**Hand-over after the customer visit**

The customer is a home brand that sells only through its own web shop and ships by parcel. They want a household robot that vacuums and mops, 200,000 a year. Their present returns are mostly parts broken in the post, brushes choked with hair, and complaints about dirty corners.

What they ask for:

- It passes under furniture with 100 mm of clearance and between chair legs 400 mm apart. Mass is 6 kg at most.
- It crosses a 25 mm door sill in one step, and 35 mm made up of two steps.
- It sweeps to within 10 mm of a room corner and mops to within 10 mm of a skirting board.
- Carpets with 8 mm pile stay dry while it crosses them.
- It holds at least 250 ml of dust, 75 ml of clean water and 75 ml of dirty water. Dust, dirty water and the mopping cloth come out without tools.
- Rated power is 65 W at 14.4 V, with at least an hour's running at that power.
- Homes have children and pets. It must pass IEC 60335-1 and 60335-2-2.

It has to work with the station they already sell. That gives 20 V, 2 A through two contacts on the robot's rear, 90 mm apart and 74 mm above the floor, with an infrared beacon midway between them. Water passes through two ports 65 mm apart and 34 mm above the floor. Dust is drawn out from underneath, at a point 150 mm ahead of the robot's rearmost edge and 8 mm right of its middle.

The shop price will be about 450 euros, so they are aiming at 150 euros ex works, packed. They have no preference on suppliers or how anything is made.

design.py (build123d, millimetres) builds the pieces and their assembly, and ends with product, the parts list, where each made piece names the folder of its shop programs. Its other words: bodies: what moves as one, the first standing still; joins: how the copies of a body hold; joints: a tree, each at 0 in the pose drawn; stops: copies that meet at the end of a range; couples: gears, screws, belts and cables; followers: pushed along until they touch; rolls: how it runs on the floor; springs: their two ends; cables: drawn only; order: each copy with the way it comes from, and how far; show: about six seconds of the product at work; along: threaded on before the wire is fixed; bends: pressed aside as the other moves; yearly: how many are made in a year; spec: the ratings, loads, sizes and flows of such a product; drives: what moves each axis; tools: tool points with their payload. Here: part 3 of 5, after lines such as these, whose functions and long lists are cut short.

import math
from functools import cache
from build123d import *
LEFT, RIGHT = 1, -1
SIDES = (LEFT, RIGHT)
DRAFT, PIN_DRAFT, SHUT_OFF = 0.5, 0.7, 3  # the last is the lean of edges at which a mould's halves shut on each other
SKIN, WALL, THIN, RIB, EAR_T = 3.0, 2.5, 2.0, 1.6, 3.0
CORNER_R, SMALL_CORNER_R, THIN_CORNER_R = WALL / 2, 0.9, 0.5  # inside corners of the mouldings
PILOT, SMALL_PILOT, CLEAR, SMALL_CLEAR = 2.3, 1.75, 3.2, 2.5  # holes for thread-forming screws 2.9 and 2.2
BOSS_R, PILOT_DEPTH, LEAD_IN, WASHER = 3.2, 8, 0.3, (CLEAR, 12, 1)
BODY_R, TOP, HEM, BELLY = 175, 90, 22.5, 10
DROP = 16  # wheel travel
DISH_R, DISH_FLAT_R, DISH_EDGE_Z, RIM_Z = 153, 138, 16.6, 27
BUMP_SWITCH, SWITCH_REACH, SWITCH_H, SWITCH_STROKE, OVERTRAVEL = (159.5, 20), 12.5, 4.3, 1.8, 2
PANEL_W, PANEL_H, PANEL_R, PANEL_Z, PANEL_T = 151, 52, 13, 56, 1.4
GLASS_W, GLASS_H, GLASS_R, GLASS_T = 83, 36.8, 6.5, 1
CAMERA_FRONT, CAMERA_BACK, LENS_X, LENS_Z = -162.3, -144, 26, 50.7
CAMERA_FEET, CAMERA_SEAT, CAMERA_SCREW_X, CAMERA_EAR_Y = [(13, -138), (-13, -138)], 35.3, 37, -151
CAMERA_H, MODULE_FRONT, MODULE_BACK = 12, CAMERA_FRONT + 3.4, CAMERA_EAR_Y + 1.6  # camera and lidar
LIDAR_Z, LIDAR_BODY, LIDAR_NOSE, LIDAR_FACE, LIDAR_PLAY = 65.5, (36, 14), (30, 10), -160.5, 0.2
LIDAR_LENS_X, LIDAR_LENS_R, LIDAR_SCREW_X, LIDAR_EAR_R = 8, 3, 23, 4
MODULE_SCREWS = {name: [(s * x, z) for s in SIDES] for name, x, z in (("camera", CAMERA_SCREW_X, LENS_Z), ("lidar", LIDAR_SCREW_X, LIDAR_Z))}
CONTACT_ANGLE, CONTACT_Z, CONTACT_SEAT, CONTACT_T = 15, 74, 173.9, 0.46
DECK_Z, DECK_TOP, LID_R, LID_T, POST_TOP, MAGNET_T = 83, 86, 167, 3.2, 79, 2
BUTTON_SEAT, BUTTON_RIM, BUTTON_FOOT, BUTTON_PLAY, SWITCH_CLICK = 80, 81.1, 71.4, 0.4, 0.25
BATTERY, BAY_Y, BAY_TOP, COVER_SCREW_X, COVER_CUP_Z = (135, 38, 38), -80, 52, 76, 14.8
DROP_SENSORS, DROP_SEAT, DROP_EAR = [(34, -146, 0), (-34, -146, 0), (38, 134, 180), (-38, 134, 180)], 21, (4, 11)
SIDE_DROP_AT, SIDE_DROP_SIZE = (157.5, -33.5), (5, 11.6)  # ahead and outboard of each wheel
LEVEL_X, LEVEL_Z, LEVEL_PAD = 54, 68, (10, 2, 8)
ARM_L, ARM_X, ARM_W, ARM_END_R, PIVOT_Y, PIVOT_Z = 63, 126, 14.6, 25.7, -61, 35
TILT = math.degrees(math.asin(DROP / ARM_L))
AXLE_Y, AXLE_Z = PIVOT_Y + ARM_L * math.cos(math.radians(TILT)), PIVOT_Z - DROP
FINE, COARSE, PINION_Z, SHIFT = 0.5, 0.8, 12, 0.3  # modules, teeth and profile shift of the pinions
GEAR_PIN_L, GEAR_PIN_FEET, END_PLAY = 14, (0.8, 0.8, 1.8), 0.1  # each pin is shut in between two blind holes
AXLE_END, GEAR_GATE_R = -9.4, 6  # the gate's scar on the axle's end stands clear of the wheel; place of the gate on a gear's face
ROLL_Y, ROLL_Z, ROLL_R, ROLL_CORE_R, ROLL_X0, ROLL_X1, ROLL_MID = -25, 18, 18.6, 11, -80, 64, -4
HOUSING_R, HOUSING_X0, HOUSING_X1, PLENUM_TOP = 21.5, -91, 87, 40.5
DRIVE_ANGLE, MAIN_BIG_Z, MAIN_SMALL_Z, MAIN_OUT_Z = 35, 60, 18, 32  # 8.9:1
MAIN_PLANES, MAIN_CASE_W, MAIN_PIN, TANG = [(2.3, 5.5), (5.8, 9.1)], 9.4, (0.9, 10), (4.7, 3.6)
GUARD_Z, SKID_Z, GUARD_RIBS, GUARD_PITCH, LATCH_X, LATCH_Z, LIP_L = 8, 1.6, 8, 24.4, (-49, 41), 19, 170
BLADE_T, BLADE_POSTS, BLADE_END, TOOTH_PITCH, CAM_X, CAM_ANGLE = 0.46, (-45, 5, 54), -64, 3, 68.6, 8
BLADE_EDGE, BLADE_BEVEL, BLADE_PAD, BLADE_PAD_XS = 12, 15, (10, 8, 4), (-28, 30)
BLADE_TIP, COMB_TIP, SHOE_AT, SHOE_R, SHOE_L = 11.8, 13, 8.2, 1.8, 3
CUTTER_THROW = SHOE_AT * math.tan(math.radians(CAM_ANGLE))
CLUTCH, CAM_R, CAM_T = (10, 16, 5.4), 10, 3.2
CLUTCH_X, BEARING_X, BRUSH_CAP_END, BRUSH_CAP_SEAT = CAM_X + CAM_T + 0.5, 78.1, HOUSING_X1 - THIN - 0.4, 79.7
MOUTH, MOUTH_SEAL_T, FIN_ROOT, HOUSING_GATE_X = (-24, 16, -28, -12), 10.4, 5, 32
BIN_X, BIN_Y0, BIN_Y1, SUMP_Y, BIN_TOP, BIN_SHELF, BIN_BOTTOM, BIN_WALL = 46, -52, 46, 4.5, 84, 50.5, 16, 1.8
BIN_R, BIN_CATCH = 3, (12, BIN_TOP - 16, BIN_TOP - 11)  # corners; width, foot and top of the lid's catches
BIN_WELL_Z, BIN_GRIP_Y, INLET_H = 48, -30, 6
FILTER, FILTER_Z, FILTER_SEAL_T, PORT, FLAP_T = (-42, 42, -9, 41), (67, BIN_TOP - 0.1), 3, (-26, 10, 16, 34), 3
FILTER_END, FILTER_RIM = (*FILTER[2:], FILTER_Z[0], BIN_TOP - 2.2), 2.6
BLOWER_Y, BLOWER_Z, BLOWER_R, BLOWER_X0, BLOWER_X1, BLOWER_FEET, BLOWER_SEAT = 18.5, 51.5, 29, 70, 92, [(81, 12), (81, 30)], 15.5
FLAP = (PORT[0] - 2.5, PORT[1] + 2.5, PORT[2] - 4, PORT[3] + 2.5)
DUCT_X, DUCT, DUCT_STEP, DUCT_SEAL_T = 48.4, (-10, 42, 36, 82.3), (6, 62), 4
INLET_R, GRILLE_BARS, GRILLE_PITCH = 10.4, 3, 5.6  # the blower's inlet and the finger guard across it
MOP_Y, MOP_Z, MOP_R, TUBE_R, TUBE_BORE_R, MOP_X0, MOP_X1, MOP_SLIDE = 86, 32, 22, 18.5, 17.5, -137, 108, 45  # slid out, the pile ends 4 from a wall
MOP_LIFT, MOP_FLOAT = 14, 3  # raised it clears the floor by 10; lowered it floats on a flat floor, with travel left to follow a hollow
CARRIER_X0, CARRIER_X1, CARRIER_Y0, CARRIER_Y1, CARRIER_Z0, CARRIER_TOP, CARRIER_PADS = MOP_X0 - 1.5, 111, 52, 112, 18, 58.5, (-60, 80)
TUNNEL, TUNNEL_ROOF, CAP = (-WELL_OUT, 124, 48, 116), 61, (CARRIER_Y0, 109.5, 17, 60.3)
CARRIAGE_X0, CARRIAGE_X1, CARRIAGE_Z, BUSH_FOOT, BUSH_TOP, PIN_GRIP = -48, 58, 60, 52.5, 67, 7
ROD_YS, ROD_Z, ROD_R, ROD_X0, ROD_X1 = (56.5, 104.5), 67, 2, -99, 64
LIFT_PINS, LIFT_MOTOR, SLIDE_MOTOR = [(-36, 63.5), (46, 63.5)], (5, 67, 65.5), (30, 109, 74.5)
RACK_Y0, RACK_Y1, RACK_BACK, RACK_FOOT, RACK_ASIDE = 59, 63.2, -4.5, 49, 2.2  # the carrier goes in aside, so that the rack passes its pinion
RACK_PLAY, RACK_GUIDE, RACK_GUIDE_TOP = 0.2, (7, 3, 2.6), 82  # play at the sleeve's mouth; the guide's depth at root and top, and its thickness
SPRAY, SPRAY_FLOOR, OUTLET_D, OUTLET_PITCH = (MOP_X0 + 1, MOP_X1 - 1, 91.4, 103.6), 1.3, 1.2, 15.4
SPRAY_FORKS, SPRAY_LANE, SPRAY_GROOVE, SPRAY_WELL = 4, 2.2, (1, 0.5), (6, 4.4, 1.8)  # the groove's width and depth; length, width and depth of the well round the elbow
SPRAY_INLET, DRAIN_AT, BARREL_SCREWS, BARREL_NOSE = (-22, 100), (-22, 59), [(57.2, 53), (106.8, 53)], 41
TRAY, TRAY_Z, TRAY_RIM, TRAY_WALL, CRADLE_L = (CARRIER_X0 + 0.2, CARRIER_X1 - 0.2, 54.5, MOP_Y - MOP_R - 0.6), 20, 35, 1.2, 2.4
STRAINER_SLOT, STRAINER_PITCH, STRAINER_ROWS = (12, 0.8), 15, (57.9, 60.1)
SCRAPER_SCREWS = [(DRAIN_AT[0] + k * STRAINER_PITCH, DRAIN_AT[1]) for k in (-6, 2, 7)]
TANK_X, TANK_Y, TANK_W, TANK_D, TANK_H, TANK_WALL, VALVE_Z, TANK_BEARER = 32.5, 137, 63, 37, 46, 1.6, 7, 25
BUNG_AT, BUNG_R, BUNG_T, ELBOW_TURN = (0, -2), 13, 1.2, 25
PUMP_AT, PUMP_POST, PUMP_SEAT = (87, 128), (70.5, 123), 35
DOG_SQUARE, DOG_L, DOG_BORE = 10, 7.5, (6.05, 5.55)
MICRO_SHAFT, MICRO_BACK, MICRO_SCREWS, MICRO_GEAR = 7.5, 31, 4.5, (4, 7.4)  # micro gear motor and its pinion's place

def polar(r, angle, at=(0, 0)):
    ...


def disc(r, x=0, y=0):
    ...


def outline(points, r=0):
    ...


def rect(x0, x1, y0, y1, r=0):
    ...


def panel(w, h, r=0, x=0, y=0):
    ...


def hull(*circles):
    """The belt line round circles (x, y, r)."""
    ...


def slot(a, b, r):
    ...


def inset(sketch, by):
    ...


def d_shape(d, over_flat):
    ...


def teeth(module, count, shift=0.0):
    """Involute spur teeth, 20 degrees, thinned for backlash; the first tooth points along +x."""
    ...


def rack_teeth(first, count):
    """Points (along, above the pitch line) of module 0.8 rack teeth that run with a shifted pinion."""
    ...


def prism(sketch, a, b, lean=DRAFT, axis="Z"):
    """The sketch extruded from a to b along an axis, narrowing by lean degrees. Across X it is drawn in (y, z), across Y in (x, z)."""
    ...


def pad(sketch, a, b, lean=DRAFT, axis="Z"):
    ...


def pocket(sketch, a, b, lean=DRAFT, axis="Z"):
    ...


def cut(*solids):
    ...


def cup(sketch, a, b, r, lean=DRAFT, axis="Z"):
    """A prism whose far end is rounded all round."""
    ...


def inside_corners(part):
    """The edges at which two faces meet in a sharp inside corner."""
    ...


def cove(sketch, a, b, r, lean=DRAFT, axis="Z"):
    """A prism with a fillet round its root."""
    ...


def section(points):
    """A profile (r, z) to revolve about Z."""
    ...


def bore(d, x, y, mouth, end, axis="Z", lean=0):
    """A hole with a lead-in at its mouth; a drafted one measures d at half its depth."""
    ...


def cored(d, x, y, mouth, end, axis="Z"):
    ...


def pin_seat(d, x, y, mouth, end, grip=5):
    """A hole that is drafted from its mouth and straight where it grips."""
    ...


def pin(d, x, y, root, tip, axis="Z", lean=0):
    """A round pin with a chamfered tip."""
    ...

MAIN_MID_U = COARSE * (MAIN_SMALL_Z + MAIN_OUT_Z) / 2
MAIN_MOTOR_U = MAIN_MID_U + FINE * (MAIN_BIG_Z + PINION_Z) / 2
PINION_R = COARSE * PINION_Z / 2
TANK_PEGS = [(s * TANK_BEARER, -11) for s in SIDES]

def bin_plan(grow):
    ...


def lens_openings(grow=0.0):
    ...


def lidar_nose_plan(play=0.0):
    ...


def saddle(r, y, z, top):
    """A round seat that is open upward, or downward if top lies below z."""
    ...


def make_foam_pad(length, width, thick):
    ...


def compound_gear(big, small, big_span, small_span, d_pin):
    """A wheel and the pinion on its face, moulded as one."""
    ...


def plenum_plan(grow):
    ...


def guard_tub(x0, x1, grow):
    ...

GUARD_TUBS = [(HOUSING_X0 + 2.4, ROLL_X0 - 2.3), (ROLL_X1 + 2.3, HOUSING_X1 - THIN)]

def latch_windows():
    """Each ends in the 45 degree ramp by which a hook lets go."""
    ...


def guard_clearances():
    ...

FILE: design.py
def make_brush_guard():
    back = HOUSING_R + 1.7
    with BuildPart() as p:
        pad(rect(HOUSING_X0 + 0.4, HOUSING_X1, ROLL_Y - 26, ROLL_Y + 26, 2), BELLY, GUARD_Z, 0)
        pocket(rect(ROLL_X0, ROLL_X1, ROLL_Y - 17.5, ROLL_Y + 17.5), BELLY, GUARD_Z, 0)
        add([guard_tub(*ends, THIN) for ends in GUARD_TUBS])
        for k in range(GUARD_RIBS):  # teeth that ride over cords
            x = max(min(ROLL_MID + (k - (GUARD_RIBS - 1) / 2) * GUARD_PITCH, 82), -88)
            add(loft([Pos(x, 0, GUARD_Z) * rect(-2.2, 2.2, ROLL_Y - 25.5, ROLL_Y - 17.6), Pos(x, 0, 4) * rect(-2, 2, ROLL_Y - 21, ROLL_Y - 17.9)], ruled=True, mode=Mode.PRIVATE))
        pad(panel(LIP_L, 2.4, 0, ROLL_MID, ROLL_Y + 21.8), GUARD_Z, 3)
        cut(*(guard_tub(*ends, 0) for ends in GUARD_TUBS))
        pad(panel(2.6, 9, 0, ROLL_X0 - 3.2, ROLL_Y), SKID_Z + 1, ROLL_Z - 6.5)
        pad(panel(2, 9, 0, BRUSH_CAP_SEAT, ROLL_Y), SKID_Z + 1, ROLL_Z - CAM_R)
        for x, s in ((x, s) for x in LATCH_X for s in SIDES):
            hook = [(back - 0.8, BELLY), (back + 1.4, BELLY), (back + 1.2, LATCH_Z + 3.5), (back + 0.3, LATCH_Z + 3.5), (back - 0.8, LATCH_Z + 1.1)]
            add(prism(outline([(ROLL_Y + s * v, z) for v, z in hook]), x - 5, x + 5, 0, "X") & prism(panel(8.4, 80, 0, x, ROLL_Y), BELLY, LATCH_Z + 4, 1))
        add([prism(panel(THIN, 1.4, 0, x, ROLL_Y + s * 18.6), BELLY - 1.4, BELLY + 2.5) for x in (ROLL_X0 - 1.2, BRUSH_CAP_SEAT - 2.3) for s in SIDES])  # locate it along the brush
        cut(*latch_windows(), *guard_clearances())
    return p.part


def make_guard_lip():
    with BuildPart() as p:
        with BuildSketch():
            RectangleRounded(LIP_L, GUARD_Z - 0.2, 0.5)
        extrude(amount=1)
    return p.part

def chevron(width):
    a, b = ROLL_X0 + 3, ROLL_X1 - 3
    return outline([(a, -4 - width / 2), (ROLL_MID, 4 - width / 2), (b, -4 - width / 2), (b, -4 + width / 2), (ROLL_MID, 4 + width / 2), (a, -4 + width / 2)])


def along_roll(r, x0=ROLL_X0, x1=ROLL_X1):
    return prism(disc(r), x0, x1, 0, "X")


def fin_groove():
    return prism(inset(chevron(4.2), 1.2), FIN_ROOT, 12, -DRAFT)


def blade_slits():
    """Openings for the blades and the cam finger."""
    return [prism(plan, 0, BLADE_T + 0.1, 0) for s in SIDES for plan in (rect(BLADE_END - 2, ROLL_X1 - THIN, s * 8, s * 12), rect(ROLL_X1 - 3, ROLL_X1 + 1, s * (SHOE_AT - 1.4), s * (SHOE_AT + 1.4)))]


def make_brush_half():
    """Half of the brush core; two are welded round the blades."""
    with BuildPart() as p:
        add(along_roll(ROLL_CORE_R, ROLL_X0 - 1, ROLL_X1 + 1) & prism(rect(ROLL_X0, ROLL_X1, -20, 20), 0, 12, PIN_DRAFT))
        add([pin(5.96, 0, 0, ROLL_X1, BEARING_X + 5.1, "X"), along_roll(2.98, ROLL_X0 - 6.4, ROLL_X0), along_roll(4, ROLL_X0 - 1, ROLL_X0 + 1), along_roll(4, ROLL_X1 - 1, CAM_X - 0.9)])
        pad(panel(*TANG), ROLL_X0 - 6.4, ROLL_X0 - 10.2, 0, "X")  # driving tang
        split(bisect_by=Plane.XY)
        add(along_roll(ROLL_CORE_R - THIN, ROLL_X0, ROLL_X1) & prism(rect(ROLL_X0 + THIN, ROLL_X1 - THIN, -20, 20), 0, 12), mode=Mode.SUBTRACT)
        add((prism(chevron(4.8), 3.5, 12, -DRAFT) & along_roll(ROLL_CORE_R - 0.5)).solid())
        add([(prism(disc(2, x), 0, 12, -DRAFT) & along_roll(ROLL_CORE_R - 0.5)).solid() for x in BLADE_POSTS])
        cut(fin_groove(), *blade_slits())
        for x in BLADE_POSTS:  # stepped posts locate the halves on each other
            pad(disc(1.98, x) & rect(x - 3, x + 3, 0.03, 3), 0, -0.8, 0)
            pocket(panel(5, 3.06, 0, x, -1.5), 0, 0.85, 0)
    return p.part


def make_brush_fin(tufts=0):
    with BuildPart() as p:
        pad(inset(chevron(4.2), 1.2), FIN_ROOT, ROLL_R + 1, 0)
        add(along_roll(ROLL_R), mode=Mode.INTERSECT)
        if tufts:
            with Locations((ROLL_MID, 0, 0)), GridLocations(6, 0, tufts, 1):
                pocket(panel(2, 20), ROLL_CORE_R, ROLL_R + 1, 0)
    return p.part


def blade_plan(moving):
    """The fixed comb is blunt and stands beyond the moving teeth. These rest in line with it, and cross its gaps as the cam strokes them."""
    x0, x1, edge = BLADE_END if moving else BLADE_END + 6, ROLL_X1 - THIN - 1.8, ROLL_CORE_R - 0.4
    tip, shift, end = BLADE_TIP if moving else COMB_TIP, -CUTTER_THROW * moving, CAM_X - 1.1
    comb = [(x + shift + dx, y) for x in range(BLADE_END + 8, int(x1) - 1, TOOTH_PITCH) for dx, y in ((-0.9, edge), (-0.6, tip), (0.6, tip), (0.9, edge))]
    tongue = [(x0, -1.3), (x0 - 4, -1.3), (x0 - 4, 1.3), (x0, 1.3)] if moving else []
    half = [(x1, 0.9), (end - 1.6, 0.9), (end - 1.2, 0.6), (end, 0.9)]  # the shoe holds in the finger's waist
    finger = [(x, SHOE_AT + y) for x, y in half] + [(x, SHOE_AT - y) for x, y in half[::-1]] if moving else []
    return [(x0, -edge), *tongue, (x0, edge), *comb, (x1, edge), *finger, (x1, -edge)]


def make_blade(moving):
    with BuildPart() as p:
        with BuildSketch():
            add(outline(blade_plan(moving)))
            with Locations(*((x, 0) for x in BLADE_POSTS)):
                SlotOverall(7.4, 4.2, mode=Mode.SUBTRACT) if moving else Circle(2.1, mode=Mode.SUBTRACT)
        extrude(amount=BLADE_T, dir=(0, 0, 1))
        if moving:
            pocket(outline([(BLADE_EDGE, 0), polar(4, 180 - BLADE_BEVEL, (BLADE_EDGE, 0)), (BLADE_EDGE, 2)]), ROLL_X0, ROLL_X1, 0, "X")
    return p.part


def make_fixed_blade():
    return make_blade(False)


def make_moving_blade():
    return make_blade(True)


def make_blade_pad():
    """It presses the fixed blade on the moving one."""
    return make_foam_pad(*BLADE_PAD)


def make_cutter_shoe(seat=True):
    """Domed follower, moulded over the moving blade's finger."""
    nose = CAM_X - 0.08
    with BuildPart() as p:
        with BuildSketch(Plane.XY.offset(BLADE_T / 2)):
            with BuildLine():
                Polyline((nose, SHOE_AT), (nose - SHOE_L, SHOE_AT), (nose - SHOE_L, SHOE_AT + SHOE_R), (nose - 0.5, SHOE_AT + SHOE_R))
                TangentArc((nose, SHOE_AT), (nose - 0.5, SHOE_AT + SHOE_R), tangent=(0, 1))
            make_face()
        revolve(axis=Axis((0, SHOE_AT, BLADE_T / 2), (1, 0, 0)))
        if seat:
            pocket(outline(blade_plan(True)), 0, BLADE_T, 0)
    return p.part


CAM_HOLE_R, CAM_HUB_L = 3.05, BEARING_X - CAM_X - CAM_T


def make_cutter_cam(stock=0.0):
    """It turns with the brush while that cleans. When the brush runs backward the clutch holds it, and its slanted face strokes the blade."""
    high, rise, hub = CAM_HUB_L + CAM_T, 15 * math.tan(math.radians(CAM_ANGLE)), CLUTCH[0] / 2 + stock
    with BuildPart() as p:
        revolve(section([(CAM_HOLE_R, 0), (hub - 0.9, 0), (hub, 0.5), (hub, CAM_HUB_L), (CAM_R, CAM_HUB_L), (CAM_R, high + 3), (CAM_HOLE_R, high + 3)]), Axis.Z)
        pocket(outline([(-15, high - rise), (15, high + rise), (15, high + 9), (-15, high + 9)]), -15, 15, 0, "Y")
    return p.part


def make_brush_cap():
    """It holds the brush's bearing and the cutter's clutch; its two corners keep it from turning in the housing."""
    bearing, clutch, mouth = (BRUSH_CAP_END - x for x in (BEARING_X + 5, BEARING_X - 0.3, CLUTCH_X))
    with BuildPart() as p:
        pad(hull((0, 0, CAM_R), (-3, -3, CAM_R - 3), (3, -3, CAM_R - 3)), mouth, 0)
        cut(pin_seat(CLUTCH[1] - 0.08, 0, 0, mouth, clutch, 4), pin_seat(13.06, 0, 0, clutch, bearing, 4), prism(disc(5), 0, bearing, 0))
    return p.part


def main_xy(u):
    """A point of the gear line in the gear case, whose x runs forward and whose z points to the right."""
    return polar(u, 180 - DRIVE_ANGLE)


def main_case_plan():
    return hull((0, 0, 16), (*main_xy(MAIN_MID_U), 17.8), (*main_xy(MAIN_MOTOR_U), 14))


MAIN_MOTOR_SCREWS = [polar(s * 8, 90 - DRIVE_ANGLE, main_xy(MAIN_MOTOR_U)) for s in SIDES]


def make_main_gear_case():
    end_wall = lambda r: (disc(r) & rect(-40, 40, 0, 40)) + rect(-r, r, BELLY - ROLL_Z + 0.2, 0)
    with BuildPart() as p:
        pad(end_wall(HOUSING_R), 0, THIN, 0)
        pad(main_case_plan(), 0, MAIN_CASE_W, PIN_DRAFT)
        pocket(inset(main_case_plan(), 1.8), THIN, MAIN_CASE_W, -PIN_DRAFT)
        fillet(p.faces().filter_by(Plane.XY).sort_by_distance((0, 0, THIN))[0].edges(), SMALL_CORNER_R)
        pad((disc(HOUSING_R - THIN - 0.05) - disc(HOUSING_R - THIN - 1.5)) & rect(-40, 40, 0, 40), 0, -2, 0)  # spigot in the housing
        pad(disc(2.8, *main_xy(MAIN_MID_U)), THIN, MAIN_PLANES[0][0] - 0.1, 0)
        cut(bore(10.2, 0, 0, THIN, 0), prism(disc(5.05, *main_xy(MAIN_MOTOR_U)), 0, THIN, 0), bore(3.05, *main_xy(MAIN_MID_U), MAIN_PLANES[0][0] - 0.1, MAIN_PIN[0] - END_PLAY), *(prism(disc(1.4, *at), 0, THIN, 0) for at in MAIN_MOTOR_SCREWS))
    return p.part


def make_main_gear_cover():
    outer = MAIN_CASE_W + 1.8
    with BuildPart() as p:
        pad(inset(main_case_plan(), 0.12), MAIN_CASE_W, outer, 1)
        pad(inset(main_case_plan(), 1.8) - inset(main_case_plan(), 2.8), MAIN_CASE_W, MAIN_CASE_W - 0.25, 0)  # locates the weld
        pad(disc(2.9, *main_xy(MAIN_MOTOR_U)), outer, outer + 2.3, 2)
        pad(disc(2.8), MAIN_CASE_W, MAIN_PLANES[0][1] + 0.1)
        add(pin(4, 0, 0, MAIN_PLANES[0][1] + 0.1, 0.5))
        pocket(disc(1.2), outer, MAIN_PLANES[0][1] + 1.5, 1)
        pocket(disc(1.6, *main_xy(MAIN_MOTOR_U)), MAIN_CASE_W, outer + 1.2, 0)
        pad(disc(3, *main_xy(MAIN_MID_U)), outer, outer + 1, 2)
        pocket(disc(GEAR_GATE_R + 1.5, *main_xy(MAIN_MID_U)) - disc(GEAR_GATE_R - 1.5, *main_xy(MAIN_MID_U)), MAIN_CASE_W, MAIN_CASE_W + 0.4, 0)  # the scar of the gear's gate runs in it
        cut(bore(3.05, *main_xy(MAIN_MID_U), MAIN_CASE_W, sum(MAIN_PIN) + END_PLAY))
    return p.part


def make_main_gear():
    return compound_gear(teeth(FINE, MAIN_BIG_Z, -SHIFT), teeth(COARSE, MAIN_SMALL_Z), MAIN_PLANES[1], MAIN_PLANES[0], 3)


def make_main_drive_gear():
    with BuildPart() as p:
        pad(teeth(COARSE, MAIN_OUT_Z), *MAIN_PLANES[0], 0)
        add(pin(10, 0, 0, MAIN_PLANES[0][0], -4.4))
        pocket(panel(TANG[1] + 0.3, 12), -4.4, -0.6, 0)
        cut(bore(4.15, 0, 0, MAIN_PLANES[0][1], 0.4))
    return p.part


def make_frame_seal(plan, opening, thick):
    with BuildPart() as p:
        with BuildSketch():
            add(plan)
            add(opening, mode=Mode.SUBTRACT)
        extrude(amount=thick, dir=(0, 0, 1))
    return p.part


def make_mouth_seal():
    """A flared lip that suction holds against the bin; it spreads flat as the brush floats up."""
    foot, flare = 1.5, 35
    with BuildPart() as p:
        pad(plenum_plan(3.5), 0, foot, 0)
        pad(plenum_plan(3.5), foot, MOUTH_SEAL_T, -flare)
        pocket(inset(plenum_plan(3.5), 1.1), foot, MOUTH_SEAL_T, -flare)
        pocket(plenum_plan(0), 0, foot, 0)
    return p.part


# ---------------------------------------------------------------- bin and air path

def bin_solid(wall):
    """Shelf and sump, rounded so that the wall is even in every corner."""
    plan = lambda y0: rect(-BIN_X + wall, BIN_X - wall, y0 + wall, BIN_Y1 - wall)
    solid = prism(plan(BIN_Y0), BIN_TOP, BIN_SHELF + wall).fuse(prism(plan(SUMP_Y), BIN_TOP, BIN_BOTTOM + wall)).solid()
    solid = solid.fillet(BIN_R - BIN_WALL + wall, inside_corners(solid))
    across = lambda e: e.geom_type == GeomType.LINE and abs((e % 0).X) > 0.9 and abs(e.center().Y - SUMP_Y) < 5 and e.center().Z > BIN_BOTTOM + BIN_R
    return solid.fillet(BIN_R - wall, [e for e in solid.edges() if e.center().Z < BIN_TOP - 1 and not across(e)])


def filter_outlet():
    return inset(rect(*FILTER_END, 4), FILTER_RIM)


def filter_window():
    return prism(filter_outlet(), BIN_X - BIN_WALL - 0.7, BIN_X + 10, 0, "X")


def catch_windows():
    width, foot, top = BIN_CATCH
    return [prism(rect(-width / 2 - 0.5, width / 2 + 0.5, foot - 0.5, top + 0.15, 0.5), y - way * (BIN_WALL + 0.7), y + way * 10, 0, "Y") for y, way in ((BIN_Y0, -1), (BIN_Y1, 1))]


def make_bin():
    """It holds 280 ml under and ahead of the filter."""
    x0, x1, y0, y1 = FILTER
    with BuildPart() as p:
        add(bin_solid(0))
        cut(bin_solid(BIN_WALL))
        pad(plenum_plan(RIB), BIN_SHELF + 1, BIN_SHELF + INLET_H)  # the inlet stands above the dust
        pocket(plenum_plan(0), BIN_SHELF, BIN_SHELF + INLET_H)
        pocket(rect(*PORT, 2), BIN_BOTTOM, BIN_BOTTOM + BIN_WALL + 1, 0)
        ribs, wall = [], BIN_X - 1.2
        for s in SIDES:  # the filter lies on four ribs, between four more; two at its right end keep its seal squeezed
            ribs += [prism(rect(s * (x1 - 3.5), s * wall, y - 0.6, y + 0.6), FILTER_Z[0] + 12 * (s == RIGHT), foot + 1, -DRAFT) for y, foot in ((y0 + 6, BIN_SHELF), (y1 - 6, BIN_BOTTOM))]
            ribs += [prism(rect(s * (x1 - 3.5), s * wall, y0 - 1.7, y0), BIN_SHELF + 1, FILTER_Z[0] + 8), prism(rect(s * 24, s * 26.5, y1 - 0.4, BIN_Y1 - 1.2), BIN_BOTTOM + 1, FILTER_Z[0] + 8)]
        inside = bin_solid(BIN_WALL / 2)
        add([rib & inside for rib in ribs])
        fillet(inside_corners(p.part), SMALL_CORNER_R)
        pocket(rect(*FILTER), FILTER_Z[0], BIN_TOP, -DRAFT)
        cut(filter_window(), *catch_windows())
    return p.part


def bin_grips():
    return [cup(panel(16, 26, 6, s * 14, BIN_GRIP_Y), BIN_TOP + THIN, BIN_TOP - 6, SMALL_CORNER_R, 3) for s in SIDES]


def make_bin_lid():
    """Two tongues click into the bin's windows; pressed in, they let go."""
    (width, foot, top), skirt = BIN_CATCH, BIN_WALL + 0.12
    with BuildPart() as p:
        pad(bin_plan(0), BIN_TOP, BIN_TOP + THIN, 0)
        pad(bin_plan(-skirt) - bin_plan(-skirt - 1.4), BIN_TOP, BIN_TOP - THIN, 0)
        for y, way in ((BIN_Y0, 1), (BIN_Y1, -1)):
            tongue = [(0, BIN_TOP), (0.12, top), (-0.8, top), (-0.8, top - 2), (0.3, foot), (1.2, foot), (1.4, BIN_TOP)]
            add(prism(outline([(y + way * (skirt + v), z) for v, z in tongue]), -width, width, 0, "X") & prism(panel(width, 2 * BIN_X + 20), BIN_TOP, foot, 1))
        for s in SIDES:
            grip = cove(panel(19.4, 29.4, 7.7, s * 14, BIN_GRIP_Y), BIN_TOP, BIN_TOP - 7.8, SMALL_CORNER_R, 3)
            add(grip.fillet(SMALL_CORNER_R + BIN_WALL, grip.faces().sort_by(Axis.Z)[0].edges()))
        cut(*bin_grips())
    return p.part


def make_filter_seal():
    return make_frame_seal(rect(*FILTER_END, 4), filter_outlet(), FILTER_SEAL_T)


def make_emptying_flap():
    """Glued along one edge: the blower draws it shut, the station's suction opens it."""
    with BuildPart() as p:
        with BuildSketch():
            add(rect(*FLAP, 2))
        extrude(amount=FLAP_T, dir=(0, 0, 1))
    return p.part


def duct_corners(by):
    """Corners (y, z, radius) of the duct's rim, which takes in the filter's outlet and the blower's inlet."""
    (y0, y1, z0, z1), (y, z), r = DUCT, DUCT_STEP, 6 - by
    return [(y + by, z0 + by, r), (y1 - by, z0 + by, r), (y1 - by, z1 - by, r), (y0 + by, z1 - by, r), (y0 + by, z + by, r), (y + by, z + by, 2 + by)]


def duct_plan(by=0.0):
    face = outline([corner[:2] for corner in duct_corners(by)])
    for y, z, r in duct_corners(by):
        face = face.fillet_2d(r, [face.vertices().sort_by_distance((y, z, 0))[0]])
    return face


def make_intake_duct():
    """With the bin out, its grille keeps fingers from the impeller."""
    back, axis = DUCT_X + 8, (BLOWER_Y + 0.5, BLOWER_Z)
    bars = [panel(RIB, 3 * INLET_R, 0, axis[0] + (k - (GRILLE_BARS - 1) / 2) * GRILLE_PITCH, axis[1]) for k in range(GRILLE_BARS)]
    with BuildPart() as p:
        pad(duct_plan(), DUCT_X, back + THIN, 1, "X")
        pad(disc(14, *axis), DUCT_X, BLOWER_X0, 1, "X")
        cut(cup(duct_plan(WALL), DUCT_X, back, CORNER_R, 1, "X"))
        cut(*(prism(gap, DUCT_X, back + THIN, 0, "X") for gap in (disc(INLET_R, *axis) - bars).faces()))
        cut(cored(23.6, *axis, BLOWER_X0, back + THIN, "X"))
    return p.part


def make_duct_seal():
    return make_frame_seal(duct_plan(-0.5), duct_plan(3.5), DUCT_SEAL_T)


def make_blower_pad():
    with BuildPart() as p:
        with BuildSketch():
            add(slot(*BLOWER_FEET, 6))
            with Locations(*BLOWER_FEET):
                Circle(1.7, mode=Mode.SUBTRACT)
        extrude(amount=2, dir=(0, 0, 1))
    return p.part



CARRIER_ROOF = CARRIER_TOP - THIN
CAP_CATCH_X, CAP_TONGUES = CARRIER_X0 + 13, [(CARRIER_Y0 + 2.7, CARRIER_Y0 + 10), (SPRAY[3] + 0.4, CAP[1] - 0.3)]
CAP_BARB = [(-0.2, -1), (4.5, -1), (4.5, -0.2), (1.5, 0.8), (0.85, 0.8), (-0.2, -0.25)]  # lead-in, and a 45 degree ramp that lets go at about 30 N
RACK_PITCH_X = LIFT_MOTOR[0] - PINION_R
RACK_GUIDE_X, RACK_Y = RACK_BACK - RACK_PLAY + (CARRIER_TOP - RACK_FOOT) * math.tan(math.radians(DRAFT)), (RACK_Y0 + RACK_Y1) / 2


def carrier_section(by=0.0):
    lean = (CARRIER_TOP - CARRIER_Z0) * math.tan(math.radians(DRAFT))
    shape = outline([(CARRIER_Y0 + by, CARRIER_Z0), (CARRIER_Y1 - by, CARRIER_Z0), (CARRIER_Y1 - by - lean, CARRIER_TOP - by), (CARRIER_Y0 + by + lean, CARRIER_TOP - by)])
    return shape.fillet_2d(2.4 - by, [v for v in shape.vertices() if v.Y > MOP_Z])


def carrier_pilots():
    return [cored(PILOT, *at, CARRIER_X1, CARRIER_X1 - 8.5, "X") for at in BARREL_SCREWS]


def spring_well(x, y, r=4.7):
    return slot((x, y), (x + RACK_ASIDE, y), r)


def carrier_cores():
    """What is cored from above: the scraper's posts, the wells of the lift springs and the seats of the lift pins."""
    posts = [prism(disc(1.2, *at), CARRIER_TOP, MOP_Z + 9, DRAFT) for at in SCRAPER_SCREWS]
    return posts + [prism(spring_well(*at), CARRIER_TOP, BUSH_FOOT) for at in LIFT_PINS] + [pin_seat(3.94, *at, BUSH_FOOT, BUSH_FOOT - PIN_GRIP - 0.3, PIN_GRIP - 1) for at in LIFT_PINS]


def rack_guide():
    """The sleeve's back wall runs on as a rib, which holds the rack in mesh over the whole lift."""
    root, top, thick = RACK_GUIDE
    side = outline([(RACK_GUIDE_X, CARRIER_TOP), (RACK_GUIDE_X, RACK_GUIDE_TOP), (RACK_GUIDE_X - top, RACK_GUIDE_TOP), (RACK_GUIDE_X - root, CARRIER_TOP)])
    return prism(side, RACK_Y0, RACK_Y1, 0, "Y") & prism(panel(4 * root, thick, 0, RACK_GUIDE_X, RACK_Y), CARRIER_TOP, RACK_GUIDE_TOP, PIN_DRAFT)


def make_mop_carrier():
    with BuildPart() as p:
        pad(carrier_section(), CARRIER_X0, CARRIER_X1, 0, "X")
        pocket(carrier_section(THIN), CARRIER_X0, CARRIER_X1, 0, "X")
        for (y, z), wall in zip(BARREL_SCREWS, (CARRIER_Y0 + 1, CARRIER_Y1 - 1)):
            pad(rect(CARRIER_X1 - 10, CARRIER_X1 + 1, wall, y + math.copysign(2.9, y - wall)), CARRIER_ROOF + 0.5, z - 2.9)
        pocket(rect(CARRIER_X1, CARRIER_X1 + 5, 0, 130), 0, TOP, 0)
        add([prism(spring_well(*at, 6.3), CARRIER_ROOF + 0.5, BUSH_FOOT - 1.8) for at in LIFT_PINS] + [prism(disc(3.7, *at), BUSH_FOOT - 1, BUSH_FOOT - PIN_GRIP - 1.7) for at in LIFT_PINS])
        add([prism(rect(x - 7, x + 7, wall - way * 1.05, wall + way), CARRIER_Z0, MOP_Z + 4) for x in CARRIER_PADS for wall, way in ((CARRIER_Y0, 1), (CARRIER_Y1, -1))])  # they take the floor's drag to the tunnel's walls
        add([prism(plan, CARRIER_ROOF + 0.5, foot) for x, y in SCRAPER_SCREWS for plan, foot in ((disc(2.7, x, y), MOP_Z + CONTACT_T), (rect(x - 0.8, x + 0.8, CARRIER_Y0 + 1, y), TRAY_RIM + 0.5))])
        pad(rect(RACK_BACK - THIN, RACK_PITCH_X + 0.8 + THIN, RACK_Y0 - THIN, RACK_Y1 + THIN, 1), CARRIER_ROOF, RACK_FOOT)
        pad(rect(SPRAY[0] - 1.3, SPRAY[1] + 1.3, SPRAY[2] - 1.3, SPRAY[2] - 0.05), CARRIER_ROOF, CARRIER_ROOF - 1, 0)  # locates the spray bar
        pocket(rect(RACK_BACK - RACK_PLAY, RACK_PITCH_X + 0.8 + RACK_PLAY, RACK_Y0 - RACK_PLAY, RACK_Y1 + RACK_PLAY), RACK_FOOT, CARRIER_TOP)
        add(rack_guide())
        cut(*(cored(SMALL_PILOT, *at, MOP_Z + CONTACT_T, MOP_Z + 7.5) for at in SCRAPER_SCREWS), *carrier_cores(), *carrier_pilots())
        cut(*(bore(4.05, *at, CARRIER_TOP, CARRIER_ROOF) for at in (SPRAY_INLET, DRAIN_AT)))
        for y0, y1 in CAP_TONGUES:
            pocket(rect(CAP_CATCH_X, CAP_CATCH_X + 5, y0 + 0.6, y1 - 0.6), CARRIER_ROOF, CARRIER_TOP, 0)
    return p.part


def tray_cradle():
    """Section of the ledges on cap and barrel in which the tray's ends lie."""
    front, back = TRAY[2:]
    return outline([(front, TRAY_Z - 1.7), (back + 1.5, TRAY_Z - 1.7), (back + 1.5, TRAY_Z + 3), (back, TRAY_Z + 3), (back, TRAY_Z - 0.05), (front, TRAY_Z - 0.05)])


def cap_core():
    return prism(disc(3.2, MOP_Y, MOP_Z), MOP_X0 + 6.5, CARRIER_X0, PIN_DRAFT, "X")


def make_mop_cap():
    """Flat, so that the roller comes up to a wall; it carries the roller's bearing and the tray, and clicks into the carrier."""
    with BuildPart() as p:
        pad(rect(*CAP, 3), CARRIER_X0, CARRIER_X0 - WALL, 2, "X")
        fillet(p.faces().sort_by(Axis.X)[0].edges(), 1)
        for y0, y1 in CAP_TONGUES:
            pad(rect(y0, y1, CARRIER_ROOF - 1.9, CARRIER_ROOF - 0.1), CARRIER_X0, CAP_CATCH_X + 4.5, DRAFT, "X")
            pad(outline([(CAP_CATCH_X + x, CARRIER_ROOF + z) for x, z in CAP_BARB]), y0 + 1, y1 - 1, 0, "Y")
        pad(rect(MOP_Y - 14, MOP_Y + 10, CARRIER_TOP + 0.1, CAP[3]), CARRIER_X0, CAP_CATCH_X, DRAFT, "X")  # lies on the roof and keeps the barbs up in their windows
        pad(tray_cradle(), CARRIER_X0, CARRIER_X0 + CRADLE_L + 1.6, DRAFT, "X")
        pad(disc(5.8, MOP_Y, MOP_Z), CARRIER_X0, MOP_X0 + 1, PIN_DRAFT, "X")
        add(pin(9.98, MOP_Y, MOP_Z, MOP_X0 + 1, MOP_X0 + 6.5, "X", PIN_DRAFT))
        cut(cap_core())
    return p.part


def make_motor_barrel():
    """End wall of the carrier and the sealed tube that holds the roller's motor."""
    with BuildPart() as p:
        pad(carrier_section() + disc(TUBE_BORE_R - 0.3, MOP_Y, MOP_Z), CARRIER_X1, CARRIER_X1 + THIN, 0, "X")
        pad(tray_cradle(), CARRIER_X1, CARRIER_X1 - CRADLE_L, 0, "X")
        pad(disc(TUBE_BORE_R - 0.6, MOP_Y, MOP_Z), CARRIER_X1, BARREL_NOSE - 3.4, 0.6, "X")
        pad(disc(TUBE_BORE_R - 0.3, MOP_Y, MOP_Z), CARRIER_X1, MOP_X1 - 4, PIN_DRAFT, "X")  # the roller runs on this land
        add(cove(disc(TUBE_BORE_R - 0.3, MOP_Y, MOP_Z), CARRIER_X1, MOP_X1 - 4, THIN / 2, PIN_DRAFT, "X") & prism(carrier_section(), CARRIER_X1, MOP_X1, 0, "X"))
        pad(disc(7.9, MOP_Y, MOP_Z), BARREL_NOSE - 3.4, BARREL_NOSE - 6.5, 1, "X")
        pad(rect(MOP_Y - 12, MOP_Y + 8, CARRIER_ROOF - 1.6, CARRIER_ROOF - 0.1), CARRIER_X1, CARRIER_X1 - 2.5, 0, "X")
        pocket(disc(14.15, MOP_Y, MOP_Z), BARREL_NOSE, CARRIER_X1 + THIN, -DRAFT, "X")
        pocket(disc(8.05, MOP_Y, MOP_Z), BARREL_NOSE, BARREL_NOSE - 2.1, 0, "X")
        cut(bore(11.95, MOP_Y, MOP_Z, BARREL_NOSE - 6.5, BARREL_NOSE, "X"), *(prism(disc(1.65, MOP_Y + s * 11, MOP_Z), BARREL_NOSE, BARREL_NOSE - 3.4, 0, "X") for s in SIDES))
        cut(*(prism(disc(CLEAR / 2, *at), CARRIER_X1, CARRIER_X1 + THIN, 0, "X") for at in BARREL_SCREWS))
    return p.part


def make_barrel_plug():
    with BuildPart() as p:
        revolve(section([(1.1, 0), (16, 0), (16, 1.2), (15.1, 1.2), (15.05, 3.9), (14.5, 4.5), (12.8, 4.5), (12.6, 2), (1.1, 2)]), Axis.Z)
    return p.part


def make_roller_tube():
    with BuildPart() as p:
        with BuildSketch():
            Circle(TUBE_R)
            Circle(TUBE_BORE_R, mode=Mode.SUBTRACT)
        extrude(amount=MOP_X1 - MOP_X0)
    return p.part


def make_roller_plug():
    with BuildPart() as p:
        revolve(section([(9.6 + LEAD_IN, 1), (11.5, 1), (11.6, 6), (TUBE_BORE_R - 1.9, 6), (TUBE_BORE_R - 1.8, -1), (TUBE_R, -1), (TUBE_R, 0), (TUBE_BORE_R - 0.03, 0), (TUBE_BORE_R - 0.15, 8.4), (TUBE_BORE_R - 0.6, 9), (0, 9), (0, 7.2), (8.3, 7.2), (8.35, 6), (9.53, 6), (9.6, 1 + LEAD_IN)]), Axis.Z)
        fillet([e for e in inside_corners(p.part) if (e @ 0).Z > 1 and abs(e.radius - 9.5) > 0.5], SMALL_CORNER_R)  # all but the seats of tube and bearing
    return p.part


def make_roller_hub():
    with BuildPart() as p:
        pad(disc(TUBE_BORE_R - 0.03), 10, 0, PIN_DRAFT)
        pocket(disc(TUBE_BORE_R - 1.8), 10, THIN, 1)
        pad(panel(14, 14, 3), THIN, 10)
        pocket(panel(DOG_SQUARE + 0.4, DOG_SQUARE + 0.4, 2), THIN, 10, -DRAFT)
        fillet(inside_corners(p.part), SMALL_CORNER_R)
        fillet(p.faces().sort_by(Axis.Z)[0].edges(), THIN)
    return p.part


def make_roller_dog():
    with BuildPart() as p:
        pad(panel(DOG_SQUARE, DOG_SQUARE, 2), 0, DOG_L, 0)
        chamfer(p.faces().sort_by(Axis.Z)[-1].edges(), 0.8)
        pocket(d_shape(*DOG_BORE), 0, DOG_L, 0)
    return p.part


SCRAPER_PLAN = (MOP_X0 + 0.2, MOP_X1 - 1.2, TRAY[2] + TRAY_WALL + 0.2, MOP_Y - MOP_R + 1.2)
SCRAPER_HOLES = [*((at, SMALL_CLEAR) for at in SCRAPER_SCREWS), (DRAIN_AT, 3.6)]  # screws and dip tube
SCRAPER_SLOTS = [(x, y) for x in range(DRAIN_AT[0] - 7 * STRAINER_PITCH, MOP_X1, STRAINER_PITCH) if all(x != at[0] for at, d in SCRAPER_HOLES) for y in STRAINER_ROWS]


def make_scraper():
    """Its edge stands in the pile; the water runs into the tray through slots that hold back hair and grit."""
    with BuildPart() as p:
        with BuildSketch():
            add(rect(*SCRAPER_PLAN, 1))
            with Locations(*SCRAPER_SLOTS):
                SlotOverall(*STRAINER_SLOT, mode=Mode.SUBTRACT)
            add([disc(d / 2, *at) for at, d in SCRAPER_HOLES], mode=Mode.SUBTRACT)
        extrude(amount=CONTACT_T, dir=(0, 0, 1))
    return p.part


def tray_plan(by=0.0):
    return rect(TRAY[0] + by, TRAY[1] - by, TRAY[2] + by, TRAY[3] - by, 2 - by)


def make_drain_tray():
    """Its rim dams the scraper on three sides. With the cap off it comes out for rinsing."""
    x0, x1, front, back = TRAY
    with BuildPart() as p:
        pad(tray_plan(), MOP_Z, TRAY_Z, 1)
        cut(cup(tray_plan(TRAY_WALL), MOP_Z, TRAY_Z + TRAY_WALL, THIN_CORNER_R, 1))
        pad((tray_plan() & rect(x0, x1, front, back - 2.1)) - tray_plan(TRAY_WALL), MOP_Z, TRAY_RIM, 0)
    return p.part


def spray_row(fork):
    """Places at which the branches of a fork turn into the next lane; those of the last fork are the outlets."""
    count, lane = 2 ** fork, min(fork, SPRAY_FORKS - 1)
    return [((SPRAY[0] + SPRAY[1]) / 2 + (k - (count - 1) / 2) * OUTLET_PITCH * 2 ** (SPRAY_FORKS - fork), SPRAY_INLET[1] - lane * SPRAY_LANE) for k in range(count)]


def spray_well(grow=0.0):
    length, width, depth = SPRAY_WELL
    return slot(*(polar(s * (length - width) / 2, 0, SPRAY_INLET) for s in SIDES), width / 2 + grow)


def spray_rooms():
    half, depth = SPRAY_GROOVE[0] / 2, SPRAY_GROOVE[1]
    runs = []
    for fork in range(SPRAY_FORKS):
        row, y = spray_row(fork + 1), SPRAY_INLET[1] - fork * SPRAY_LANE
        runs += [rect(a[0], b[0], y - half, y + half) for a, b in zip(row[::2], row[1::2])] + [rect(x - half, x + half, end - half, y + half) for x, end in row]
    return [prism(runs[0] + runs[1:], CARRIER_ROOF, CARRIER_ROOF - depth, 0), cup(spray_well(), CARRIER_ROOF, CARRIER_ROOF - SPRAY_WELL[2], THIN_CORNER_R)]


def make_spray_bar():
    """Its groove forks four times, so that each of the 16 outlets gets its share of a dose. The lands between the lanes are welded to the roof with the rim."""
    under = CARRIER_ROOF - SPRAY_GROOVE[1] - SPRAY_FLOOR
    with BuildPart() as p:
        pad(rect(*SPRAY, 2), CARRIER_ROOF, under)
        pad(spray_well(SPRAY_FLOOR), under, CARRIER_ROOF - SPRAY_WELL[2] - SPRAY_FLOOR)
        cut(*spray_rooms())
        cut(*(prism(disc(OUTLET_D / 2, *at), under, under + SPRAY_FLOOR, 0) for at in spray_row(SPRAY_FORKS)))
    return p.part


def make_lift_rack():
    """Its foot lifts the carrier; lowered, it slides on in its sleeve and leaves the carrier free to float."""
    first = LIFT_MOTOR[2] - 1.5 * math.pi * COARSE
    rack = [(RACK_PITCH_X + h, z) for z, h in rack_teeth(first, 9)]
    front = RACK_PITCH_X + 0.8
    with BuildPart() as p:
        pad(outline([(RACK_BACK - 1.8, RACK_FOOT - THIN), (front + 1.8, RACK_FOOT - THIN), (front + 1.8, RACK_FOOT), (front, RACK_FOOT), (front, CARRIER_TOP), (rack[0][0], CARRIER_TOP + 1.5), *rack, (RACK_BACK, rack[-1][1]), (RACK_BACK, RACK_FOOT), (RACK_BACK - 1.8, RACK_FOOT)]), RACK_Y0, RACK_Y1, 0, "Y")
    return p.part


LIFT_PIN = (4, BUSH_TOP + MOP_LIFT - BUSH_FOOT + PIN_GRIP, 7, 1.3)  # shank, length, head, head height


def lift_pin_profile():
    d, length, head, high = LIFT_PIN
    return [(0, -length), (d / 2 - LEAD_IN, -length), (d / 2, -length + LEAD_IN), (d / 2, 0), (head / 2, 0), (head / 2, high - LEAD_IN), (head / 2 - LEAD_IN, high), (0, high)]


def make_lift_pin():
    with BuildPart() as p:
        revolve(section(lift_pin_profile()), Axis.Z)
    return p.part


def make_guide_rod():
    with BuildPart() as p:
        with BuildSketch():
            Circle(ROD_R)
        extrude(amount=ROD_X1 - ROD_X0)
    return p.part

CARRIAGE_RIBS = [(CARRIAGE_X0 + 1, LIFT_MOTOR[0] - 8, 53, 5), (LIFT_MOTOR[0] + 8, CARRIAGE_X1 - 1, 53, 5), (DRAIN_AT[0] + 6, LIFT_PINS[1][0] - 2, LIFT_MOTOR[1] - 1.2, 4), (CARRIAGE_X0 + 1, CARRIAGE_X1 - 1, 111, 2.5)]  # ends, y, height


def carriage_side_cores():
    """Rod bores and motor screw holes, by the side that their pins come from."""
    motor = lambda at, way: [prism(disc(0.9, at[0] + dx, at[2]), at[1] - way * 0.2, at[1] + way * (WALL + 0.2), 0, "Y") for dx in (-MICRO_SCREWS, MICRO_SCREWS)]
    rods = lambda end, way: [bore(2 * ROD_R + 0.15, y, ROD_Z, end, end - way * 5, "X") for y in ROD_YS]
    return {"-X": rods(CARRIAGE_X0, -1), "+X": rods(CARRIAGE_X1, 1), "-Y": motor(LIFT_MOTOR, -1), "+Y": motor(SLIDE_MOTOR, 1)}


def make_mop_carriage():
    top = CARRIAGE_Z + THIN
    with BuildPart() as p:
        pad(rect(CARRIAGE_X0, CARRIAGE_X1, CARRIER_Y0 - 0.2, CARRIER_Y1 + 0.2), CARRIAGE_Z, top, 0)
        add([prism(rect(x, x + 4.2, y - 4.2, y + 4.2), top, ROD_Z + 4.2) for x in (CARRIAGE_X0, CARRIAGE_X1 - 4.2) for y in ROD_YS])
        add([prism(disc(3.8, *at), *ends, 1) for at in LIFT_PINS for ends in ((top, BUSH_TOP), (CARRIAGE_Z, BUSH_FOOT))])
        add([prism(rect(x0, x1, y - 0.8, y + 0.8), top, top + high, 2) for x0, x1, y, high in CARRIAGE_RIBS])
        for (x, y, z), way in ((LIFT_MOTOR, -1), (SLIDE_MOTOR, 1)):
            pad(inset(rect(x - 8, x + 8, y, y + way * WALL), (top - z) * math.tan(math.radians(DRAFT))), top, z + 5)
            pocket(saddle(2.1, x, z, z + 6), y - way, y + way * (WALL + 1), 0, "Y")  # the motor drops in from above
        pad(panel(12, RIB, 0, SLIDE_MOTOR[0], SLIDE_MOTOR[1] - 18), top, SLIDE_MOTOR[2] - 5.1)
        cut(*(bore(LIFT_PIN[0] + 0.22, *at, end, CARRIAGE_Z, lean=0.6) for at in LIFT_PINS for end in (BUSH_TOP, BUSH_FOOT)), *(core for cores in carriage_side_cores().values() for core in cores))
        pocket(rect(RACK_BACK - 3.5, LIFT_MOTOR[0] + 7, RACK_Y0 - 3.8, LIFT_MOTOR[1] - WALL - 0.3, 1), CARRIAGE_Z, top, 0)
        pocket(rect(RACK_GUIDE_X - RACK_GUIDE[0] - RACK_ASIDE - 0.5, RACK_BACK, RACK_Y0, RACK_Y1, 1), CARRIAGE_Z, top, 0)  # the rack's guide
        pocket(rect(LIFT_MOTOR[0] - 6.5, LIFT_MOTOR[0] + 6.5, LIFT_MOTOR[1] - 0.1, LIFT_MOTOR[1] + MICRO_BACK + 1.5, 0.4), CARRIAGE_Z, top, 0)
        pocket(rect(DRAIN_AT[0] - 7.5, DRAIN_AT[0] + 5, DRAIN_AT[1] - 3.4, SPRAY_INLET[1] + 3.4, 2), CARRIAGE_Z, top, 0)  # hoses
    return p.part


def tank_room():
    return prism(panel(TANK_W - 2 * TANK_WALL, TANK_D - 2 * TANK_WALL, 3.4), TANK_H, TANK_WALL)


def tank_port():
    return prism(disc(3.97, 0, VALVE_Z), TANK_D / 2 - 2.4, TANK_D / 2 + 5, 0, "Y")


def make_tank():
    """86 ml; one moulding serves as clean tank and as dirty water box."""
    with BuildPart() as p:
        pad(panel(TANK_W, TANK_D, 5), TANK_H, 0)
        cut(tank_room(), tank_port())
        add([pin(4, *at, 0, -4) for at in TANK_PEGS])
    return p.part


def make_tank_lid():
    """Two fins are the box's grip; on the clean tank the deck bears on them."""
    with BuildPart() as p:
        pad(panel(TANK_W, TANK_D, 5), 0, THIN, 0)
        pad(panel(TANK_W - 2 * TANK_WALL - 0.1, TANK_D - 2 * TANK_WALL - 0.1, 3.4) - panel(TANK_W - 6, TANK_D - 6, 2), 0, -1.5, 0)
        add([prism(panel(RIB, 14, 0, s * 18, 9.5), THIN, DECK_Z - RIM_Z - TANK_H - 0.1, 1) for s in SIDES])
        cut(bore(2 * BUNG_R, *BUNG_AT, THIN, 0), prism(disc(0.6, 24, 10), 0, THIN, 0))  # rinsing mouth and vent
    return p.part


def make_tank_bung():
    """It stays on its hose when it is pulled, and opens the box for rinsing."""
    r = BUNG_R + 0.25
    with BuildPart() as p:
        revolve(section([(1.9, BUNG_T), (r + 1.7, BUNG_T), (r + 1.7, 0), (r, 0), (r - 0.05, -2.8), (r - 0.7, -3.5), (r - 2.3, -3.5), (r - 2.5, -1.3), (1.9, -1.3)]), Axis.Z)
    return p.part


# ---------------------------------------------------------------- bought parts, modelled to their outside sizes

def make_screw(d, length, head, high, point=LEAD_IN):
    with BuildPart() as p:
        revolve(section([(0, -length), (d / 2 - min(point * 0.5, 0.4 * d), -length), (d / 2, point - length), (d / 2, 0), (head / 2, 0), (head / 2, 0.5 * high), (0.32 * head, high), (0, high)]), Axis.Z)
        with PolarLocations(0, 2, angular_range=180):  # cross recess
            pocket(panel(0.5 * head, 0.12 * head), high, 0.45 * high, 0)
    return p.part


def make_ring(inner, outer, high):
    with BuildPart() as p:
        with BuildSketch():
            Circle(outer / 2)
            if inner:
                Circle(inner / 2, mode=Mode.SUBTRACT)
        extrude(amount=high)
    return p.part


def make_dowel(d, length):
    with BuildPart() as p:
        add(make_ring(0, d, length))
        chamfer(p.edges().filter_by(GeomType.CIRCLE), d / 10)
    return p.part


def make_motor(d, length, boss, boss_h, shaft, screws, thread, deep, encoder=0):
    """A round motor or gear motor behind its face at z = 0."""
    with BuildPart() as p:
        pad(disc(d / 2), 0, -length, 0)
        chamfer(p.faces().sort_by(Axis.Z)[0].edges(), 1)
        pad(disc(boss / 2), 0, boss_h, 0)
        pad(disc(d / 2 - 2.5 if encoder else 4), -length, -length - (encoder or 2), 0)
        pocket(disc(shaft / 2 + 0.02), boss_h, -3, 0)
        with GridLocations(0, 2 * screws, 1, 2):
            pocket(disc(thread / 2), 0, -deep, 0)
    return p.part


def make_shaft(d, length, over_flat=None, flat_from=2):
    with BuildPart() as p:
        add(pin(d, 0, 0, -3, length))
        if over_flat:
            pocket(rect(-d, d, over_flat - d / 2, d), flat_from, length, 0)
    return p.part


def make_micro_motor():
    with BuildPart() as p:
        pad(panel(12, 10, 0.5), 0, -9, 0)
        pad(disc(6) & panel(12, 10), -9, -24, 0)
        pad(disc(4.5), -24, 1.6 - MICRO_BACK, 0)
        pad(panel(12, 10, 1), 1.6 - MICRO_BACK, -MICRO_BACK, 0)  # encoder board
        pad(disc(2), 0, 0.8, 0)
        pocket(disc(1.52), 0.8, -3, 0)
        with GridLocations(2 * MICRO_SCREWS, 0, 2, 1):
            pocket(disc(0.8), 0, -2.2, 0)
    return p.part


def make_blower():
    """Volute, inlet snout, outlet, foot and motor."""
    axis = (BLOWER_Y + 0.5, BLOWER_Z)
    with BuildPart() as p:
        pad(disc(BLOWER_R, BLOWER_Y, BLOWER_Z), BLOWER_X0, BLOWER_X1, 0, "X")
        fillet(p.edges().filter_by(GeomType.CIRCLE), 3)
        pad(rect(BLOWER_Y, TUNNEL[2] + 2, TUNNEL_ROOF + 3, BLOWER_Z + BLOWER_R - 0.2), BLOWER_X0 + 6, BLOWER_X1 - 0.5, 0, "X")
        pad(disc(11.7, *axis), BLOWER_X0, BLOWER_X0 - 8, 0, "X")
        pad(disc(17, *axis), BLOWER_X1, BLOWER_X1 + 10, 0, "X")
        pad(slot(*BLOWER_FEET, 5), BLOWER_SEAT + 2, BLOWER_SEAT + 13, 0)
        pocket(disc(BLOWER_R - 2.5, BLOWER_Y, BLOWER_Z), BLOWER_X0 + 2, BLOWER_X1 - 2, 0, "X")
        pocket(rect(BLOWER_Y, TUNNEL[2] + 3, TUNNEL_ROOF + 4.5, BLOWER_Z + BLOWER_R - 2.7), BLOWER_X0 + 7.5, BLOWER_X1 - 2.2, 0, "X")
        pocket(disc(INLET_R, *axis), BLOWER_X0 + 3, BLOWER_X0 - 8, 0, "X")
        pocket(disc(2.02, *axis), BLOWER_X1 - 3, BLOWER_X1 + 6, 0, "X")
        with Locations(*BLOWER_FEET):
            pocket(disc(1.5), BLOWER_SEAT + 2, BLOWER_SEAT + 6.8, 0)
    return p.part


def make_impeller():
    with BuildPart() as p:
        pad(disc(22), 0, 1.2, 0)
        add(pin(4, 0, 0, 4, -8.5))
        with PolarLocations(0, 7):
            pad(outline([(12, 0), (13, 0), (19.5, 9), (18.7, 9.5)]), 1.2, 13, 0)
    return p.part


def make_battery():
    with BuildPart() as p:
        pad(panel(BATTERY[1], BATTERY[2], 8), -BATTERY[0] / 2, BATTERY[0] / 2, 0, "X")
    return p.part


def module_holes(name):
    return [prism(disc(SMALL_CLEAR / 2, x, z), CAMERA_EAR_Y, MODULE_BACK, 0, "Y") for x, z in MODULE_SCREWS[name]]


def make_camera():
    """Camera and near-range obstacle laser on one carrier."""
    with BuildPart() as p:
        pad(panel(66, CAMERA_H, 2, 0, LENS_Z), MODULE_FRONT, CAMERA_EAR_Y, 0, "Y")
        pad(panel(80, CAMERA_H, 3, 0, LENS_Z), CAMERA_EAR_Y, MODULE_BACK, 0, "Y")
        for opening, s in zip(lens_openings(-0.6), (RIGHT, LEFT)):
            pad(opening, MODULE_FRONT, CAMERA_FRONT + 1.8, 0, "Y")
            pocket(disc(3.3, s * LENS_X, LENS_Z), CAMERA_FRONT + 1.8, CAMERA_FRONT + 3, 45, "Y")
        cut(*module_holes("camera"))
    return p.part


def make_lidar():
    """Solid-state lidar that maps the room; its nose holds emitter and receiver and locates it."""
    with BuildPart() as p:
        pad(lidar_nose_plan(), MODULE_FRONT, LIDAR_FACE, 0, "Y")
        chamfer(p.faces().sort_by(Axis.Y)[0].edges(), LEAD_IN)
        pad(panel(*LIDAR_BODY, 2, 0, LIDAR_Z), MODULE_FRONT, MODULE_BACK, 0, "Y")
        pad(slot(*MODULE_SCREWS["lidar"], LIDAR_EAR_R), CAMERA_EAR_Y, MODULE_BACK, 0, "Y")
        for s in SIDES:
            pocket(disc(LIDAR_LENS_R, s * LIDAR_LENS_X, LIDAR_Z), LIDAR_FACE, LIDAR_FACE + 0.5, 60, "Y")
        cut(*module_holes("lidar"))
    return p.part


def sensor_board(far):
    return (slot((0, 0), far, 3.3) - disc(CLEAR / 2)).face()


def make_switch():
    """Sub-miniature switch on its carrier board."""
    with BuildPart() as p:
        pad(sensor_board((0, -7)), 0, 1.2, 0)
        pad(rect(-3, 3, OVERTRAVEL + 0.2 - SWITCH_REACH, -4), 1.2, 7.2, 0)
        pocket(disc(1.25, 0, SWITCH_H), -SWITCH_REACH, 5.5 + OVERTRAVEL - SWITCH_REACH, 0, "Y")
    return p.part


def make_switch_plunger():
    """Its place when pressed, with the overtravel still to go."""
    with BuildPart() as p:
        add(pin(2.4, 0, SWITCH_H, 5.5 - SWITCH_REACH, -SWITCH_REACH, "Y"))
    return p.part


def make_drop_sensor():
    x, y = -DROP_EAR[0], -DROP_EAR[1]
    with BuildPart() as p:
        pad(sensor_board((0, y)), 0, 1.2, 0)
        pad(panel(19, 8, 1, x, y), 0, 5, 0)
        pad(panel(14, 5, 1, x, y), 0, -THIN, 0)
    return p.part


def make_side_drop_sensor():
    with BuildPart() as p:
        pad(panel(*SIDE_DROP_SIZE, 0.5), 0, -7.5, 0)
        pad(panel(*(size + 1.6 for size in SIDE_DROP_SIZE), 1), 0, 1.2, 0)
    return p.part


def make_level_sensor():
    """It senses the water through the tank's wall."""
    width, thick, high = LEVEL_PAD
    with BuildPart() as p:
        pad(panel(width, high, 1), 0, thick, 0)
    return p.part


def make_wall_sensor():
    with BuildPart() as p:
        pad(sensor_board((0, -7)), 0, 1.2, 0)
        pad(rect(-2.5, 2.5, -10, -5), 1.2, 12, 0)
        pad(rect(-4, 3, -24, -5, 1), 10, 32, 0)
    return p.part


def make_pump():
    """Peristaltic pump in its rubber saddle; the origin is the saddle's screw hole."""
    at = (PUMP_AT[0] - PUMP_POST[0], 0)
    with BuildPart() as p:
        pad(hull((0, 0, 4), (*at, 9)) - disc(CLEAR / 2), 0, THIN, 0)
        pad(disc(9, *at), -7, 32, 0)
        pad(disc(10, *at), 32, 46, 0)
        for y in (-4.5, 4.5):
            pad(disc(1.5, y, 43), at[0], at[0] - 15, 0, "X")
    return p.part


def make_elbow():
    with BuildPart() as p:
        add(pin(4, 0, 0, 0, -3))
        pad(disc(2.6), 0, 6, 0)
        pad(disc(1.5, 0, 3.5), 0, 8, 0, "X")
        pocket(disc(1.5), -3, 0, 0)  # socket of a dip tube
        pocket(disc(1.2), 0, 4.8, 0)
        pocket(disc(1.1, 0, 3.5), 0, 8, 0, "X")
    return p.part


def make_plug_unit(d, length, flange):
    """A round unit that is set into a wall up to its flange: valve, docking eye or carpet sensor."""
    with BuildPart() as p:
        add(pin(d, 0, 0, 0, -length))
        pad(disc(d / 2 + 1.2), 0, flange, 0)
    return p.part


def make_filter():
    """Mesh and pleats face down, clear of the dust; the clean air leaves by its left end."""
    x0, x1, y0, y1 = FILTER
    with BuildPart() as p:
        pad(rect(*FILTER), *FILTER_Z, 0)
        cut(*(prism(rect(x0 + 3.5, x1 - 3.5, y, y + 1.5), FILTER_Z[0], FILTER_Z[0] + 1.5, 0) for y in range(y0 + 3, y1 - 3, 3)))
        pocket(filter_outlet(), x1, x0 + 3.5, 0, "X")
    return p.part


def make_glass():
    with BuildPart() as p:
        pad(panel(GLASS_W, GLASS_H, GLASS_R, 0, PANEL_Z), 0, GLASS_T, 0)
    return p.part


def make_tact_switch():
    with BuildPart() as p:
        pad(panel(6, 6), 0, 3.6, 0)
        pocket(disc(1.8), 3.6, 2.1 - SWITCH_CLICK, 0)
    return p.part


# ---------------------------------------------------------------- places

BODY = Pos(0, 0, DROP)
FLIP = Rot(180, 0, 0)
X, Y, Z = (1, 0, 0), (0, 1, 0), (0, 0, 1)
BACK_X, BACK_Y, DOWN = (-1, 0, 0), (0, -1, 0), (0, 0, -1)


def at(x, y, z, turn=0):
    return BODY * Pos(x, y, z) * Rot(0, 0, turn)


def facing(origin, z_dir, x_dir):
    return BODY * Plane(origin, x_dir=x_dir, z_dir=z_dir).location


def spot(xy, z=0, turn=0):
    return Pos(*xy, z) * Rot(0, 0, turn)


AXLES = {s: facing((s * ARM_X, AXLE_Y, AXLE_Z), (s, 0, 0), (0, s, 0)) for s in SIDES}
ARMS = {s: AXLES[s] * Rot(0, 0, -s * TILT) for s in SIDES}
